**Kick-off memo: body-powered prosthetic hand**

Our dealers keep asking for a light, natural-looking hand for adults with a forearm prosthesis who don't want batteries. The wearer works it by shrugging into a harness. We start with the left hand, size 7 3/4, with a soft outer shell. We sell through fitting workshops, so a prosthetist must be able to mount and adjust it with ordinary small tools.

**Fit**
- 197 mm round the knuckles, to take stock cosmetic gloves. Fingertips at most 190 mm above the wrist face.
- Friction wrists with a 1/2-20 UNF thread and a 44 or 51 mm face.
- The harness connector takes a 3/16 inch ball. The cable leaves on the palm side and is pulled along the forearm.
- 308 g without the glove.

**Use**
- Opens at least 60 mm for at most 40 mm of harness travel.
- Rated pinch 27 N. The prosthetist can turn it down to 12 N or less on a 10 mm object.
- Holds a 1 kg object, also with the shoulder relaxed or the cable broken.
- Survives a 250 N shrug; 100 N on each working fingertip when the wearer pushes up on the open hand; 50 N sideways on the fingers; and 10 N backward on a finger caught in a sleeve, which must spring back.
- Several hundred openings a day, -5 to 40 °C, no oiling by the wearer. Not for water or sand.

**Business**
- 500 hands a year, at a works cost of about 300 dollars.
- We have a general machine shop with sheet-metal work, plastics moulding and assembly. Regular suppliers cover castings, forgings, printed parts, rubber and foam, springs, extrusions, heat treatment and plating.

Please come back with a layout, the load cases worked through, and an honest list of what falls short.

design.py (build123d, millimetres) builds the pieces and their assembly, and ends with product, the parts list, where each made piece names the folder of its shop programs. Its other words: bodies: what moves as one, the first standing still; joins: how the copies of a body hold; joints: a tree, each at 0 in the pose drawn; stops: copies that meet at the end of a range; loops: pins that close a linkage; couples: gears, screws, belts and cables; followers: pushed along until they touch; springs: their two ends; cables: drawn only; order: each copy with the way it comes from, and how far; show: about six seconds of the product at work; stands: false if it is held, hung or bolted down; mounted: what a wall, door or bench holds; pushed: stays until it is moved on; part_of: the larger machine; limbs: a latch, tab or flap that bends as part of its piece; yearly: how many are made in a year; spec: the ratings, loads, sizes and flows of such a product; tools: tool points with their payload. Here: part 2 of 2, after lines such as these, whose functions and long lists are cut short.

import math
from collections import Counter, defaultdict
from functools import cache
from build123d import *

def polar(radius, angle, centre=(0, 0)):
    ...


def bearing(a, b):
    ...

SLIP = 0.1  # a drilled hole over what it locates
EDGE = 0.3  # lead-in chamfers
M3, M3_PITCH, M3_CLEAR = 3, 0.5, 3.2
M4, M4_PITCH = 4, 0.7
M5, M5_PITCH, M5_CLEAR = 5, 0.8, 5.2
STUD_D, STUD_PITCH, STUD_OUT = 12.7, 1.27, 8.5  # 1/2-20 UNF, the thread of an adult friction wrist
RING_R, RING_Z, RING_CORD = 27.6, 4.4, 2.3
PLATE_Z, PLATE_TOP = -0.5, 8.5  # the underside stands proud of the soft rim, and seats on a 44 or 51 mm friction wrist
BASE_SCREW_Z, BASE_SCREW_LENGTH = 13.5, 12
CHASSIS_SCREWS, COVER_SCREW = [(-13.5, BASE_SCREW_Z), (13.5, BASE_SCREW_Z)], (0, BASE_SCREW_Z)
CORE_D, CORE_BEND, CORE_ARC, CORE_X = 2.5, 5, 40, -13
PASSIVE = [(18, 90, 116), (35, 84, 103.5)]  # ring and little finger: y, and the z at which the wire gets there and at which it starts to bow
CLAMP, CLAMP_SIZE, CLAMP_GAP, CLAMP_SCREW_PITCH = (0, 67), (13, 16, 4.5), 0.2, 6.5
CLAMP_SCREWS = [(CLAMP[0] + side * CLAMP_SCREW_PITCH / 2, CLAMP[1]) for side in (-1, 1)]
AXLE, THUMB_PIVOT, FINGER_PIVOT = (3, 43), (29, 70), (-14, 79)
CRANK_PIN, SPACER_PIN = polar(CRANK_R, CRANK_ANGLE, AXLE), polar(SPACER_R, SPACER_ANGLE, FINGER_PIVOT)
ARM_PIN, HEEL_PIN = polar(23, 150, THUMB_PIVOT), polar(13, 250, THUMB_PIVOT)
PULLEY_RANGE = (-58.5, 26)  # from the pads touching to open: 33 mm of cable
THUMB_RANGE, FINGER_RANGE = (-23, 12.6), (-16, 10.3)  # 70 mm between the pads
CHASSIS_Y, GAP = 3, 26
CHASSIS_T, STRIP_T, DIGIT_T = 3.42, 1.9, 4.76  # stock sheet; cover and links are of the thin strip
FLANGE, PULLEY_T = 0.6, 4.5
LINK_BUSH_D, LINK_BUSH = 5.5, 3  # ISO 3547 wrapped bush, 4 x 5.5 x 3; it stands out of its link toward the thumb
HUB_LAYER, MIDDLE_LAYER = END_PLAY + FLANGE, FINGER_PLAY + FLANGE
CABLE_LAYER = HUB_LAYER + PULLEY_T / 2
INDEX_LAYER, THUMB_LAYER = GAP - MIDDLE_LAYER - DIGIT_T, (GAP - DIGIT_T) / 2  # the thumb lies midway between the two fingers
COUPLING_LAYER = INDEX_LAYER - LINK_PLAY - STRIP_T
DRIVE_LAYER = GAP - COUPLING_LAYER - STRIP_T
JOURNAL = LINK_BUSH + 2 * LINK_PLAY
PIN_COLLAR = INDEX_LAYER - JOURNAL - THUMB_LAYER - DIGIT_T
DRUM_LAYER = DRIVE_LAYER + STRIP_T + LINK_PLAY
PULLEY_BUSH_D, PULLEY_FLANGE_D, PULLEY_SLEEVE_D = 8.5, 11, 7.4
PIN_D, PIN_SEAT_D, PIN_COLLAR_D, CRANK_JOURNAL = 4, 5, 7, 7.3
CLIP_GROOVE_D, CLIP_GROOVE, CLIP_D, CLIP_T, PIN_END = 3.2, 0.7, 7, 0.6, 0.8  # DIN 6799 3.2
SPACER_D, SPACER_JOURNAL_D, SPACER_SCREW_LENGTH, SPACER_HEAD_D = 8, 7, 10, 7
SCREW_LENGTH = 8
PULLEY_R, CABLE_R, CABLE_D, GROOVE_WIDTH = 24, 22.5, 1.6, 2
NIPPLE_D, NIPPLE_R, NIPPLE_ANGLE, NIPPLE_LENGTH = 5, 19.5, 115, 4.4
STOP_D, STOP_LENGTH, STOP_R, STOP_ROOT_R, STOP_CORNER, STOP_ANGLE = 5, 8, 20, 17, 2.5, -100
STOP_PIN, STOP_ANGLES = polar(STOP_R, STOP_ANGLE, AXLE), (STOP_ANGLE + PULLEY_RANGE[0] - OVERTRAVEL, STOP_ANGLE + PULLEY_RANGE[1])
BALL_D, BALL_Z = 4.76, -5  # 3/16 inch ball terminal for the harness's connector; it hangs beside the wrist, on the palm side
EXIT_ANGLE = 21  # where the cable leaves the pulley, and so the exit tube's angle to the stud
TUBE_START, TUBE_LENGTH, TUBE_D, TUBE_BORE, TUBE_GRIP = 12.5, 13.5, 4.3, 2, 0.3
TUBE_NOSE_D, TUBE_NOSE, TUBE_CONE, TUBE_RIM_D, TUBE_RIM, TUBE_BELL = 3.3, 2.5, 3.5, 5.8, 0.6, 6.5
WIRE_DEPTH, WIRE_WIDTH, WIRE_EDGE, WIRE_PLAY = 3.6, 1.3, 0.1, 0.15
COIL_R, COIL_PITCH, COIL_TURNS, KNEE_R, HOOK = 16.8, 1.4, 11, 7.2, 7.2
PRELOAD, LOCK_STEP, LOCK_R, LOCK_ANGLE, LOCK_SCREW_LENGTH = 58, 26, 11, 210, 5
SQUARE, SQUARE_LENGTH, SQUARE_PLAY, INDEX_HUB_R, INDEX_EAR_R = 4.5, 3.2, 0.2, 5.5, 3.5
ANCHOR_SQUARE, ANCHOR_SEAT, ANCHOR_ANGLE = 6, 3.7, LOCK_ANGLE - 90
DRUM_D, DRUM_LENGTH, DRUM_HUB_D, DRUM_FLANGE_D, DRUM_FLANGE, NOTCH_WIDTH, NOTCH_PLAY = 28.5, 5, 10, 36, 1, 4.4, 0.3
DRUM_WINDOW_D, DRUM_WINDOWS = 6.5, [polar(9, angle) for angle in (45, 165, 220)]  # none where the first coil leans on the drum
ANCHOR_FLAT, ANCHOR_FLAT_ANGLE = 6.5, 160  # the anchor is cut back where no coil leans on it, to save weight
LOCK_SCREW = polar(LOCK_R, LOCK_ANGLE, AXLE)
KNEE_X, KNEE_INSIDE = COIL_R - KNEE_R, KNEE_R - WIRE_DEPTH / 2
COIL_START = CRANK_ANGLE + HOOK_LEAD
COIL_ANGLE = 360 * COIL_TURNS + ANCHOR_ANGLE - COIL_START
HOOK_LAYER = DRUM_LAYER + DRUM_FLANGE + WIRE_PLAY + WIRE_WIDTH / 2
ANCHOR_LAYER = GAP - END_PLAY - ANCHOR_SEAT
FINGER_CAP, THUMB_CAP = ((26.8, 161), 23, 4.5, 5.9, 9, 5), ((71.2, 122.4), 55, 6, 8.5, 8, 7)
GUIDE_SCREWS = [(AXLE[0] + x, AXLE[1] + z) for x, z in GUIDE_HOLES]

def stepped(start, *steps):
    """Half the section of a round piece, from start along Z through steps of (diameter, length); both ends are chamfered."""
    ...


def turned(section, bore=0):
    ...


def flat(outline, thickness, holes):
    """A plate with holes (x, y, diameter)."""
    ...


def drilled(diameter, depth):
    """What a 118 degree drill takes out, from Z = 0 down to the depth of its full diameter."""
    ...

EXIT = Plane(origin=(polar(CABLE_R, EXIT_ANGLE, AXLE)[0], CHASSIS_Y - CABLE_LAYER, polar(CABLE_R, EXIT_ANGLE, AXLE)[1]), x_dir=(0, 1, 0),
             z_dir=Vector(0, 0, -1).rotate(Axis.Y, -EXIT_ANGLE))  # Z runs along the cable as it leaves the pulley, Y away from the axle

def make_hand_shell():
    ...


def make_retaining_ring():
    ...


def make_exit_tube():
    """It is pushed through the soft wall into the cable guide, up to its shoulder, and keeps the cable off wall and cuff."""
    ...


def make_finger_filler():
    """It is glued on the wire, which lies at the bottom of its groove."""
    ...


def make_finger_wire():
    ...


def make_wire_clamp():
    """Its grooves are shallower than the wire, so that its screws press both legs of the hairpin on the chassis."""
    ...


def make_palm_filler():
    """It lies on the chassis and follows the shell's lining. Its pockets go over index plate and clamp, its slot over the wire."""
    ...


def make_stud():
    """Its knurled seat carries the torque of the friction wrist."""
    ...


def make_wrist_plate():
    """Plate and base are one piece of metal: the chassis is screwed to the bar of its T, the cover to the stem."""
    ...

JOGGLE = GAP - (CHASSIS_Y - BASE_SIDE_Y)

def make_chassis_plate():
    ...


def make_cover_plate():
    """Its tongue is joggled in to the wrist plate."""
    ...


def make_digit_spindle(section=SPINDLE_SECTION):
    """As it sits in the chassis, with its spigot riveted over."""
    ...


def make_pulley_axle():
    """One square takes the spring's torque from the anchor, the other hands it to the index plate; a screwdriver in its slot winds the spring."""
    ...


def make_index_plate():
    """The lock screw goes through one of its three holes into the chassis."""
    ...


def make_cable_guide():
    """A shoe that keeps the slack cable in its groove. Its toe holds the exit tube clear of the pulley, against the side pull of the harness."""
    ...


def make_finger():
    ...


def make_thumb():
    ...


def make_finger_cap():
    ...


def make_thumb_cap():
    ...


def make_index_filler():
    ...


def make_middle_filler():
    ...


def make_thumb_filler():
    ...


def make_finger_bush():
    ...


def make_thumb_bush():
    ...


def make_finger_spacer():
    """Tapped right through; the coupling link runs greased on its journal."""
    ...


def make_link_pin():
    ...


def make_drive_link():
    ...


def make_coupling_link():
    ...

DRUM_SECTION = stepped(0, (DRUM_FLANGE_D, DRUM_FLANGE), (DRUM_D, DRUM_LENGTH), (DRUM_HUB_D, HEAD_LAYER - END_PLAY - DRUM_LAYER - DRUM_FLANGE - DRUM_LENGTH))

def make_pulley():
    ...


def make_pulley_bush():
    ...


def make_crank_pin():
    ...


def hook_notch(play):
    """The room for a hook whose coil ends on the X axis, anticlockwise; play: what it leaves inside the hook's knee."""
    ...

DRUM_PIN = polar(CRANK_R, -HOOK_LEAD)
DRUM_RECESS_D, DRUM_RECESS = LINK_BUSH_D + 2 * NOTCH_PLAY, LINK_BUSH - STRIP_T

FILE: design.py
def make_spring_spacer():
    """The crank pin turns it with the pulley. Its flange seats the spring and keeps the drive link on; the hook goes down its notch."""
    blank, notch, recess = turned(DRUM_SECTION, PULLEY_SLEEVE_D + SLIP), hook_notch(NOTCH_PLAY).mirror(Plane.XZ), drilled(DRUM_RECESS_D, DRUM_RECESS)
    with BuildPart() as piece:
        add(blank)
        with BuildSketch(Plane.XY.offset(DRUM_FLANGE)):
            add(notch)
        extrude(amount=GAP, dir=(0, 0, 1), mode=Mode.SUBTRACT)
        with Locations(DRUM_PIN):
            Hole((PIN_D + SLIP) / 2)
        with Locations(Location(DRUM_PIN, (180, 0, 0))):
            add(recess, mode=Mode.SUBTRACT)  # for the end of the link's bush
        with Locations(*DRUM_WINDOWS):
            Hole(DRUM_WINDOW_D / 2)
    return piece.part


def anchor_outline():
    notch = hook_notch(0)
    with BuildSketch() as outline:
        Circle(DRUM_D / 2)
        add(notch, mode=Mode.SUBTRACT)
        with PolarLocations(ANCHOR_FLAT, 1, ANCHOR_FLAT_ANGLE):
            Rectangle(DRUM_D, DRUM_D, align=(Align.MIN, Align.CENTER), mode=Mode.SUBTRACT)
        RectangleRounded(ANCHOR_SQUARE + SQUARE_PLAY, ANCHOR_SQUARE + SQUARE_PLAY, EDGE, mode=Mode.SUBTRACT)
    return outline.face()


def make_spring_anchor():
    """It stands still on the axle's square. The hook pulls on its nose and the last coil leans on its rim, so that the knee is spared the coils' moment."""
    return flat(anchor_outline(), CHASSIS_T, [])


def spring_path():
    """From the tip of the crank pin's hook, through the coils, to the tip of the anchor's."""
    coil = Edge.make_helix(COIL_PITCH, COIL_PITCH * COIL_ANGLE / 360, COIL_R)
    ends = []
    for end, way in ((0, -1), (1, 1)):
        point, along = coil @ end, (coil % end) * way
        knee = Edge.make_tangent_arc(point, along, point + (along - Vector(point.X, point.Y).normalized()) * KNEE_R)
        ends.append([knee, Edge.make_line(knee @ 1, knee @ 1 + (knee % 1) * HOOK)])
    return [*ends[0][::-1], coil, *ends[1]]


def make_main_spring():
    """Hardened and tempered to 50 HRC, 1750 MPa, after coiling; on the strongest setting it works between 410 and 950 MPa."""
    path = Wire(spring_path())
    with BuildPart() as piece:
        with BuildSketch(Plane(path @ 0, x_dir=(path % 0).cross(Vector(0, 0, 1)), z_dir=path % 0)):
            RectangleRounded(WIRE_DEPTH, WIRE_WIDTH, WIRE_EDGE)
        sweep(path=path, is_frenet=True)
    return piece.part


# ---- Bought parts
def screw(diameter, length, head_d, head, key, button=True):
    """A button-head or cap screw with a hexagon socket."""
    blank = turned([(0, -length), (0.38 * diameter, -length), (diameter / 2, 0.12 * diameter - length), (diameter / 2, 0), (0, 0)])
    with BuildPart() as piece:
        add(blank)
        with BuildSketch(Plane.XZ):
            with BuildLine():
                top, side = ((head_d / 4, head), (head_d / 2, head / 5)) if button else ((head_d / 2 - EDGE, head), (head_d / 2, head - EDGE))
                Polyline(top, (0, head), (0, 0), (head_d / 2, 0), side)
                RadiusArc(side, top, -head_d / 2)
            make_face()
        revolve(axis=Axis.Z)
        with BuildSketch(Plane.XY.offset(head)):
            RegularPolygon(key / 2, 6, major_radius=False)
        extrude(amount=-0.6 * head, mode=Mode.SUBTRACT)
    return piece.part


def make_small_screw(length):
    return screw(M3, length, 5.7, 1.65, key=2)


def make_base_screw():
    return screw(M5, BASE_SCREW_LENGTH, 9.5, 2.75, key=3)


def make_spacer_screw():
    return screw(M4, SPACER_SCREW_LENGTH, SPACER_HEAD_D, M4, key=3, button=False)


def make_link_clip():
    with BuildPart() as piece:
        with BuildSketch():
            Circle(CLIP_D / 2)
            Circle(CLIP_GROOVE_D / 2, mode=Mode.SUBTRACT)
            Rectangle(CLIP_D, 0.85 * CLIP_GROOVE_D, align=(Align.MIN, Align.CENTER), mode=Mode.SUBTRACT)
        extrude(amount=CLIP_T)
    return piece.part


def make_dowel(diameter, length):
    return turned(stepped(0, (diameter, length)))


def make_link_bush():
    with BuildPart() as piece:
        Cylinder(LINK_BUSH_D / 2, LINK_BUSH, align=(Align.CENTER, Align.CENTER, Align.MIN))
        chamfer(piece.edges().filter_by(GeomType.CIRCLE), SLIP)
        Hole(PIN_D / 2)
    return piece.part


def make_ball_terminal():
    with BuildPart() as piece:
        Sphere(BALL_D / 2)
    return piece.part


# ---- Places. The stud's tip stands on Z = 0.
HAND = Pos(Z=STUD_OUT)
FLIP = Rot(X=180)
OUT, IN, UP, DOWN = [0, -1, 0], [0, 1, 0], [0, 0, 1], [0, 0, -1]  # OUT: from the chassis toward the cover


def at(place, layer, angle=0):
    """A place in the mechanism, with Z toward the cover."""
    return HAND * Location(Plane(origin=(place[0], CHASSIS_Y - layer, place[1]), x_dir=(1, 0, 0), z_dir=OUT)) * Rot(Z=angle)


def spot(place, layer):
    return list(at(place, layer).position)


def way(angle):
    return [polar(1, angle)[0], 0, polar(1, angle)[1]]


def cap_at(cap, layer):
    return at(cap[0], layer + DIGIT_T / 2, cap[1] - 90) * Rot(X=-90)


def on_exit(length):
    """The point of the cable so far from where it leaves the pulley, and its direction there."""
    return [list((HAND * EXIT.location * Pos(Z=length)).position), list(EXIT.z_dir)]


MOUTH = on_exit(TUBE_START + TUBE_LENGTH)[0]
BALL = [*MOUTH[:2], STUD_OUT + BALL_Z]
CLIP_LAYER = JOURNAL + (CLIP_GROOVE - CLIP_T) / 2
CLAMP_LAYER = -CHASSIS_T - CLAMP_GAP - CLAMP_SIZE[2]

if __name__ == "__main__":
    finger, finger_bush, finger_cap, filler = make_finger(), make_finger_bush(), make_finger_cap(), make_finger_filler()
    spindle, link_pin, link_bush, clip = make_digit_spindle(), make_link_pin(), make_link_bush(), make_link_clip()
    base_screw, spacer_screw, small_screw = make_base_screw(), make_spacer_screw(), make_small_screw(SCREW_LENGTH)
    assembly = Compound(children=[
        HAND * make_wrist_plate(),  # Wrist plate-1
        HAND * make_stud(),  # Stud-1
        at((0, 0), -CHASSIS_T) * make_chassis_plate(),  # Chassis plate-1
        at(STOP_PIN, -CHASSIS_T) * make_dowel(STOP_D, STOP_LENGTH),  # Stop pin-1
        *[at(p, -CHASSIS_T) * FLIP * base_screw for p in CHASSIS_SCREWS],  # Base screw
        *[at(p, 0) * spindle for p in (THUMB_PIVOT, FINGER_PIVOT)],  # Digit spindle
        at(AXLE, 0, LOCK_ANGLE) * make_pulley_axle(),  # Pulley axle-1
        at(AXLE, -CHASSIS_T - STRIP_T, LOCK_ANGLE) * make_index_plate(),  # Index plate-1
        at(LOCK_SCREW, -CHASSIS_T - STRIP_T) * FLIP * make_small_screw(LOCK_SCREW_LENGTH),  # Lock screw-1
        at(AXLE, 0) * make_cable_guide(),  # Cable guide-1
        *[at(p, -CHASSIS_T) * FLIP * small_screw for p in GUIDE_SCREWS],  # Guide screw
        at(AXLE, HUB_LAYER) * make_pulley(),  # Pulley-1
        at(AXLE, HUB_LAYER) * make_pulley_bush(),  # Pulley bush-1
        at(CRANK_PIN, HUB_LAYER + PULLEY_T) * make_crank_pin(),  # Crank pin-1
        at(polar(NIPPLE_R, NIPPLE_ANGLE, AXLE), CABLE_LAYER - NIPPLE_LENGTH / 2) * make_dowel(NIPPLE_D, NIPPLE_LENGTH),  # Cable nipple-1
        at(THUMB_PIVOT, THUMB_LAYER) * make_thumb(),  # Thumb-1
        at(THUMB_PIVOT, 0) * make_thumb_bush(),  # Thumb bush-1
        at(THUMB_PIVOT, THUMB_LAYER) * make_thumb_filler(),  # Thumb filler-1
        cap_at(THUMB_CAP, THUMB_LAYER) * make_thumb_cap(),  # Thumb cap-1
        at(ARM_PIN, THUMB_LAYER) * FLIP * link_pin,  # Link pin-1
        at(HEEL_PIN, THUMB_LAYER + DIGIT_T) * link_pin,  # Link pin-2
        at(CRANK_PIN, DRIVE_LAYER, bearing(CRANK_PIN, ARM_PIN)) * make_drive_link(),  # Drive link-1
        at(HEEL_PIN, COUPLING_LAYER, bearing(HEEL_PIN, SPACER_PIN)) * make_coupling_link(),  # Coupling link-1
        *[at(p, DRIVE_LAYER) * link_bush for p in (CRANK_PIN, ARM_PIN)],  # Link bush
        at(HEEL_PIN, COUPLING_LAYER + STRIP_T - LINK_BUSH) * link_bush,  # Link bush-3
        at(ARM_PIN, THUMB_LAYER - PIN_COLLAR - CLIP_LAYER, -90) * FLIP * clip,  # Link clip-1
        at(HEEL_PIN, THUMB_LAYER + DIGIT_T + PIN_COLLAR + CLIP_LAYER, 180) * clip,  # Link clip-2
        *[at(FINGER_PIVOT, layer) * finger for layer in (MIDDLE_LAYER, INDEX_LAYER)],  # Finger
        at(FINGER_PIVOT, MIDDLE_LAYER) * finger_bush,  # Finger bush-1
        at(FINGER_PIVOT, INDEX_LAYER + DIGIT_T) * FLIP * finger_bush,  # Finger bush-2
        at(FINGER_PIVOT, MIDDLE_LAYER) * make_middle_filler(),  # Middle filler-1
        at(FINGER_PIVOT, INDEX_LAYER) * make_index_filler(),  # Index filler-1
        *[cap_at(FINGER_CAP, layer) * finger_cap for layer in (MIDDLE_LAYER, INDEX_LAYER)],  # Finger cap
        at(SPACER_PIN, MIDDLE_LAYER + DIGIT_T) * make_finger_spacer(),  # Finger spacer-1
        at(SPACER_PIN, MIDDLE_LAYER) * FLIP * spacer_screw,  # Spacer screw-1
        at(SPACER_PIN, INDEX_LAYER + DIGIT_T) * spacer_screw,  # Spacer screw-2
        at(AXLE, DRUM_LAYER, COIL_START) * make_spring_spacer(),  # Spring spacer-1
        at(AXLE, HOOK_LAYER, COIL_START) * make_main_spring(),  # Main spring-1
        at(AXLE, ANCHOR_LAYER, ANCHOR_ANGLE) * make_spring_anchor(),  # Spring anchor-1
        at((0, 0), GAP) * make_cover_plate(),  # Cover plate-1
        *[at(p, GAP + STRIP_T) * small_screw for p in (THUMB_PIVOT, FINGER_PIVOT)],  # Spindle screw
        at(COVER_SCREW, GAP - JOGGLE + STRIP_T) * base_screw,  # Base screw-3
        HAND * make_finger_wire(),  # Finger wire-1
        at(CLAMP, CLAMP_LAYER) * make_wire_clamp(),  # Wire clamp-1
        *[at(p, CLAMP_LAYER) * FLIP * small_screw for p in CLAMP_SCREWS],  # Clamp screw
        *[at((CORE_X, z), CHASSIS_Y - y) * filler for y, _, z in PASSIVE],  # Finger filler
        HAND * make_palm_filler(),  # Palm filler-1
        HAND * make_hand_shell(),  # Hand shell-1
        HAND * EXIT.location * Pos(Z=TUBE_START) * make_exit_tube(),  # Exit tube-1
        HAND * Pos(Z=RING_Z) * make_retaining_ring(),  # Retaining ring-1
        Pos(*BALL) * make_ball_terminal(),  # Ball terminal-1
    ])


def made(folder, material, finish, **more):
    return {"folder": folder, "material": material, "finish": finish, **more}


def thread(male, diameter, pitch, start, end):
    return {"male": male, "d": diameter, "pitch": pitch, "from": [0, 0, start], "to": [0, 0, end]}


def put(*copies, way, travel):
    return {"put": list(copies), "from": way, "travel": travel}


def group(name, first, *steps):
    return {"group": name, "steps": [{"put": [first]}, *steps]}


def hinge(name, on, moves, place, layer, axis=IN, **more):
    return {"name": name, "type": "hinge", "on": on, "moves": moves, "at": spot(place, layer), "axis": axis, **more}


def on_pulley(radius, angle):
    return [spot(polar(radius, angle, AXLE), CABLE_LAYER), way(angle - 90)]


STAINLESS, HARDENED = ("stainless steel 304", "stainless steel"), ("stainless steel 420", "stainless steel")
ALUMINIUM, BRONZE = ("aluminium 6061-T6", "aluminium"), ("phosphor bronze", "bronze")
PINCH = 27  # N, rated. After the losses in pivots and shell, the three settings give 10, 19 and 28 N on a 10 mm block.
HARNESS = 250  # N, a hard shrug against the open stop; the spring alone takes 71 to 109 N when the hand is open
SIDE_PULL = round(2 * HARNESS * math.sin(math.radians(EXIT_ANGLE / 2)))  # N on the exit tube, when that shrug pulls parallel to the stud
LEAN, BAG, SNAG = 100, 50, 10  # N: on each finger when the wearer pushes up on the open hand, across the fingers, and on a passive finger that catches in a sleeve
CABLE_RATE = math.radians(CABLE_R)  # mm of cable a degree
HOOK_TIP, ANCHOR_TIP = (polar(KNEE_R, angle + turn, polar(KNEE_X - HOOK, angle, AXLE)) for angle, turn in ((COIL_START, -90), (ANCHOR_ANGLE, 90)))

product = {
    "name": "Cable-operated prosthetic hand with soft shell",
    "yearly": 500,
    "part_of": "forearm prosthesis",
    "stands": False,
    "mounted": ["Stud-1"],
    "pieces": {
        "Hand shell": made("hand_shell", "TPE", "#dfaa87 plastic"),
        "Retaining ring": made("retaining_ring", "PA6", "#f6f3e8 plastic"),
        "Finger filler": made("finger_filler", "foam", "light grey plastic"),
        "Palm filler": made("palm_filler", "foam", "light grey plastic"),
        "Thumb filler": made("thumb_filler", "foam", "light grey plastic"),
        "Index filler": made("index_filler", "foam", "light grey plastic"),
        "Middle filler": made("middle_filler", "foam", "light grey plastic"),
        "Finger wire": made("finger_wire", "stainless spring steel 301", "stainless steel"),
        "Wire clamp": made("wire_clamp", *ALUMINIUM),
        "Exit tube": made("exit_tube", "acetal (POM)", "white plastic"),
        "Wrist plate": made("wrist_plate", *ALUMINIUM),
        "Stud": made("stud", "stainless steel 303", "blackened steel", threads=[thread(True, STUD_D, STUD_PITCH, -STUD_OUT, PLATE_Z)]),
        "Chassis plate": made("chassis_plate", *ALUMINIUM),
        "Cover plate": made("cover_plate", "aluminium 5052-H32", "aluminium"),
        "Digit spindle": made("digit_spindle", *STAINLESS, set=True),
        "Pulley axle": made("pulley_axle", *HARDENED),
        "Index plate": made("index_plate", *HARDENED),
        "Cable guide": made("cable_guide", *ALUMINIUM),
        "Pulley": made("pulley", *ALUMINIUM),
        "Pulley bush": made("pulley_bush", *BRONZE),
        "Crank pin": made("crank_pin", *HARDENED),
        "Spring spacer": made("spring_spacer", "acetal (POM)", "white plastic"),
        "Spring anchor": made("spring_anchor", *HARDENED),
        "Main spring": made("main_spring", "spring steel", "blackened steel"),
        "Thumb": made("thumb", *ALUMINIUM),
        "Thumb bush": made("thumb_bush", *BRONZE),
        "Thumb cap": made("thumb_cap", "rubber EPDM", "black rubber"),
        "Finger": made("finger", *ALUMINIUM),
        "Finger bush": made("finger_bush", *BRONZE),
        "Finger cap": made("finger_cap", "rubber EPDM", "black rubber"),
        "Finger spacer": made("finger_spacer", *BRONZE),
        "Link pin": made("link_pin", *HARDENED),
        "Drive link": made("drive_link", "aluminium 7075-T6", "aluminium"),
        "Coupling link": made("coupling_link", *STAINLESS),
        "Base screw": {"bought": "ISO7380 M5x12"},
        "Guide screw": {"bought": "ISO7380 M3x8"},
        "Spindle screw": {"bought": "ISO7380 M3x8"},
        "Clamp screw": {"bought": "ISO7380 M3x8"},
        "Lock screw": {"bought": "ISO7380 M3x5"},
        "Spacer screw": {"bought": "ISO4762 M4x10"},
        "Link clip": {"bought": "DIN6799 3.2"},
        "Stop pin": {"bought": "grooved pin ISO 8740 5x8", "material": "stainless steel 303", "finish": "stainless steel"},
        "Link bush": {"bought": "wrapped bush ISO 3547 4x5.5x3, bronze lined with PTFE", "material": "phosphor bronze", "finish": "bronze"},
        "Cable nipple": {"bought": "barrel nipple 5 x 4.4, swaged on the 1.6 mm wire rope", "material": "brass C260", "finish": "brass"},
        "Ball terminal": {"bought": "ball terminal 3/16 inch, swaged on the 1.6 mm wire rope", "material": "stainless steel 304", "finish": "stainless steel"},
    },
    "bodies": {
        "frame": ["Wrist plate-1"],
        "pulley": ["Pulley-1", "Pulley bush-1", "Crank pin-1", "Spring spacer-1", "Cable nipple-1"],
        "thumb": ["Thumb-1", "Thumb bush-1", "Thumb filler-1", "Thumb cap-1", "Link pin-1", "Link pin-2", "Link clip-1", "Link clip-2"],
        "fingers": ["Finger-1", "Finger-2", "Finger bush-1", "Finger bush-2", "Middle filler-1", "Index filler-1", "Finger cap-1", "Finger cap-2",
                    "Finger spacer-1", "Spacer screw-1", "Spacer screw-2"],
        "drive link": ["Drive link-1", "Link bush-1", "Link bush-2"],
        "coupling link": ["Coupling link-1", "Link bush-3"],
        "cable end": ["Ball terminal-1"],
    },
    "joins": [
        *([a, b, "press"] for a, b in [
            ("Stud-1", "Wrist plate-1"), ("Stop pin-1", "Chassis plate-1"),
            ("Digit spindle-1", "Chassis plate-1"), ("Digit spindle-2", "Chassis plate-1"),
            ("Pulley bush-1", "Pulley-1"), ("Crank pin-1", "Pulley-1"),
            ("Thumb bush-1", "Thumb-1"), ("Link pin-1", "Thumb-1"), ("Link pin-2", "Thumb-1"), ("Thumb cap-1", "Thumb-1"),
            ("Finger bush-1", "Finger-1"), ("Finger bush-2", "Finger-2"), ("Finger cap-1", "Finger-1"), ("Finger cap-2", "Finger-2"),
            ("Link bush-1", "Drive link-1"), ("Link bush-2", "Drive link-1"), ("Link bush-3", "Coupling link-1"), ("Palm filler-1", "Hand shell-1"),
            ("Exit tube-1", "Cable guide-1")]),
        *([f"Finger filler-{n}", "Finger wire-1", "glue"] for n in (1, 2)),
        *([a, b, "overmould"] for a, b in [("Thumb filler-1", "Thumb-1"), ("Middle filler-1", "Finger-1"), ("Index filler-1", "Finger-2")]),
        *([f"Digit spindle-{n}", "Chassis plate-1", "stake"] for n in (1, 2)),
        ["Retaining ring-1", "Hand shell-1", "press"],  # levered over the soft rim into its groove
        ["Hand shell-1", "Wrist plate-1", "snap"],
    ],
    "joints": [
        hinge("pulley", "frame", "pulley", AXLE, CABLE_LAYER, range=list(PULLEY_RANGE)),
        hinge("thumb", "frame", "thumb", THUMB_PIVOT, GAP / 2, range=list(THUMB_RANGE)),
        hinge("fingers", "frame", "fingers", FINGER_PIVOT, GAP / 2, axis=OUT, range=list(FINGER_RANGE)),
        hinge("drive link", "pulley", "drive link", CRANK_PIN, DRIVE_LAYER + STRIP_T / 2),
        hinge("coupling link", "thumb", "coupling link", HEEL_PIN, COUPLING_LAYER + STRIP_T / 2),
        {"name": "cable", "type": "cord", "on": "frame", "moves": "cable end", "at": MOUTH, "axis": DOWN, "range": [angle * CABLE_RATE for angle in PULLEY_RANGE]},
    ],
    "loops": [
        {"between": ["drive link", "thumb"], "at": spot(ARM_PIN, DRIVE_LAYER + STRIP_T / 2), "axis": IN},
        {"between": ["coupling link", "fingers"], "at": spot(SPACER_PIN, COUPLING_LAYER + STRIP_T / 2), "axis": IN},
    ],

    "couples": [{"follows": "cable", "drive": "pulley", "ratio": CABLE_RATE, "drum": "Pulley-1"}],
    "stops": [{"joint": "pulley", "at": PULLEY_RANGE[0], "between": ["thumb sleeve", "finger sleeves"]},
              {"joint": "pulley", "at": PULLEY_RANGE[1], "between": ["Pulley-1", "Stop pin-1"]},
              {"joint": "pulley", "at": PULLEY_RANGE[1], "between": ["Spacer screw-1", "Chassis plate-1"]},
              {"joint": "pulley", "at": PULLEY_RANGE[1], "between": ["Spacer screw-2", "Cover plate-1"]}],
    "limbs": [
        {"name": "thumb sleeve", "of": "Hand shell-1", "box": [[27, -40, 70], [90, 14, 140]], "at": spot(THUMB_PIVOT, GAP / 2), "axis": IN, "range": list(THUMB_RANGE)},
        {"name": "finger sleeves", "of": "Hand shell-1", "box": [[-35, -40, 96], [40, 8.6, 175]], "at": spot(FINGER_PIVOT, GAP / 2), "axis": OUT, "range": list(FINGER_RANGE)},
    ],
    "followers": [
        {"joint": "thumb sleeve", "between": ["thumb sleeve", "Thumb cap-1"], "pushed": True},
        {"joint": "finger sleeves", "between": ["finger sleeves", "Finger cap-1", "Finger cap-2"], "pushed": True},
    ],
    "springs": [{"copy": "Main spring-1", "from": ["frame", spot(ANCHOR_TIP, HOOK_LAYER + COIL_PITCH * COIL_ANGLE / 360)], "to": ["pulley", spot(HOOK_TIP, HOOK_LAYER)]}],
    # The hand has no electrics: the wearer's harness pulls this one wire rope.
    "cables": [{"d": CABLE_D, "finish": "stainless steel", "through": [
        ["pulley", *on_pulley(NIPPLE_R, NIPPLE_ANGLE)], ["pulley", *on_pulley(CABLE_R, NIPPLE_ANGLE - 40)], ["frame", *on_pulley(CABLE_R, EXIT_ANGLE)],
        ["frame", *on_exit(TUBE_START)], ["frame", *on_exit(TUBE_START + TUBE_LENGTH)], ["cable end", BALL, DOWN]]}],
    "tools": [{"on": "Thumb cap-1", "at": spot(THUMB_CAP[0], THUMB_LAYER + DIGIT_T / 2), "payload_kg": 1}],
    "order": [
        {"put": ["Wrist plate-1"]},
        put("Stud-1", way=UP, travel=30),
        group("chassis", "Chassis plate-1",
              put("Digit spindle-1", "Digit spindle-2", "Stop pin-1", way=OUT, travel=10),
              put("Cable guide-1", way=OUT, travel=10),
              put("Guide screw-1", "Guide screw-2", way=IN, travel=15)),  # to 0.9 N m, with thread lock
        put("@chassis", way=UP, travel=20),
        put("Base screw-1", "Base screw-2", way=IN, travel=30),
        group("pulley", "Pulley-1",
              put("Pulley bush-1", way=IN, travel=25),
              put("Crank pin-1", "Cable nipple-1", way=OUT, travel=10)),
        put("@pulley", way=OUT, travel=35),  # laid on the chassis over its hole, with the cable in its groove and threaded through the guide
        group("middle finger", "Finger-1",
              put("Middle filler-1", way=OUT, travel=20),  # moulded on
              put("Finger bush-1", way=IN, travel=8),
              put("Finger spacer-1", way=OUT, travel=12),
              put("Spacer screw-1", way=IN, travel=12),  # with thread lock
              put("Finger cap-1", way=way(FINGER_CAP[1]), travel=12)),
        put("@middle finger", way=OUT, travel=35),
        group("thumb", "Thumb-1",
              put("Thumb filler-1", way=OUT, travel=20),  # moulded on
              put("Thumb bush-1", "Link pin-1", way=IN, travel=20),
              put("Link pin-2", way=OUT, travel=15),
              group("drive link", "Drive link-1", put("Link bush-1", "Link bush-2", way=OUT, travel=8)),
              put("@drive link", way=IN, travel=15),
              put("Link clip-1", way=UP, travel=12),
              put("Thumb cap-1", way=way(THUMB_CAP[1]), travel=12)),
        put("@thumb", way=OUT, travel=35),
        group("coupling link", "Coupling link-1", put("Link bush-3", way=IN, travel=8)),
        put("@coupling link", way=OUT, travel=20),
        put("Link clip-2", way=way(0), travel=15),
        group("index finger", "Finger-2",
              put("Index filler-1", way=OUT, travel=20),  # moulded on
              put("Finger bush-2", way=OUT, travel=8),
              put("Finger cap-2", way=way(FINGER_CAP[1]), travel=12)),
        put("@index finger", way=OUT, travel=15),
        put("Spacer screw-2", way=OUT, travel=12),  # with thread lock
        put("Spring spacer-1", way=OUT, travel=28),
        put("Pulley axle-1", way=OUT, travel=35),  # greased
        put("Main spring-1", way=OUT, travel=25),  # unwound and greased
        put("Spring anchor-1", way=OUT, travel=12),  # with the free axle turned to meet the hook
        put("Cover plate-1", way=OUT, travel=15),
        put("Spindle screw-1", "Spindle screw-2", "Base screw-3", way=OUT, travel=20),  # with thread lock
        put("Index plate-1", way=IN, travel=10),
        put("Lock screw-1", way=IN, travel=10),  # while a screwdriver in the axle's slot holds the spring wound
        group("passive fingers", "Finger wire-1", put("Finger filler-2", way=OUT, travel=8), put("Finger filler-1", way=OUT, travel=15)),
        put("@passive fingers", way=IN, travel=20),
        put("Wire clamp-1", way=IN, travel=15),
        put("Clamp screw-1", "Clamp screw-2", way=IN, travel=15),  # to 0.5 N m, with thread lock
        put("Palm filler-1", way=IN, travel=45),  # it comes off again to set the pinch
        put("Hand shell-1", way=UP, travel=180),  # warmed and worked over the digits, with the cable led through its hole; no straight move
        put("Exit tube-1", way=way(EXIT_ANGLE - 90), travel=20),  # along the cable, through the wall into the guide
        put("Retaining ring-1", way=DOWN, travel=18),
        put("Ball terminal-1", way=DOWN, travel=15),  # swaged on the cable, at the length that the wearer needs
    ],
    "show": [
        {"move": {"pulley": PULLEY_RANGE[1]}, "seconds": 1},
        {"move": {"pulley": PULLEY_RANGE[0]}, "seconds": 1.5},
        {"move": {"pulley": PULLEY_RANGE[1]}, "seconds": 1.5},
        {"move": {"pulley": PULLEY_RANGE[0]}, "seconds": 1.5},
        {"move": {"pulley": 0}, "seconds": 1},
    ],
    "spec": {
        "grams": 308,
        "celsius": [-5, 40],
        "mates": [["Stud-1", "1/2-20"]],
        "work": [{"drive": "pulley", "by": "arm", "out": "thumb", "travel": 35}],
        "loads": [{"on": "Thumb cap-1", "newtons": PINCH, "way": way(THUMB_CAP[1] - 90)}, {"on": "Finger cap-2", "newtons": PINCH, "way": way(FINGER_CAP[1] + 90)},
                  *({"on": cap, "newtons": LEAN, "way": way(FINGER_CAP[1] + 90)} for cap in ("Finger cap-1", "Finger cap-2")), {"on": "Finger-2", "newtons": BAG, "way": IN},
                  *({"on": f"Finger filler-{n}", "newtons": SNAG, "way": way(180)} for n in (1, 2)),
                  {"on": "Cable nipple-1", "newtons": HARNESS, "way": way(NIPPLE_ANGLE - 90)},
                  {"on": "Exit tube-1", "newtons": SIDE_PULL, "way": way(180 + EXIT_ANGLE / 2), "at": on_exit(TUBE_START + TUBE_LENGTH - TUBE_BELL / 3)[0]}],
    },
}
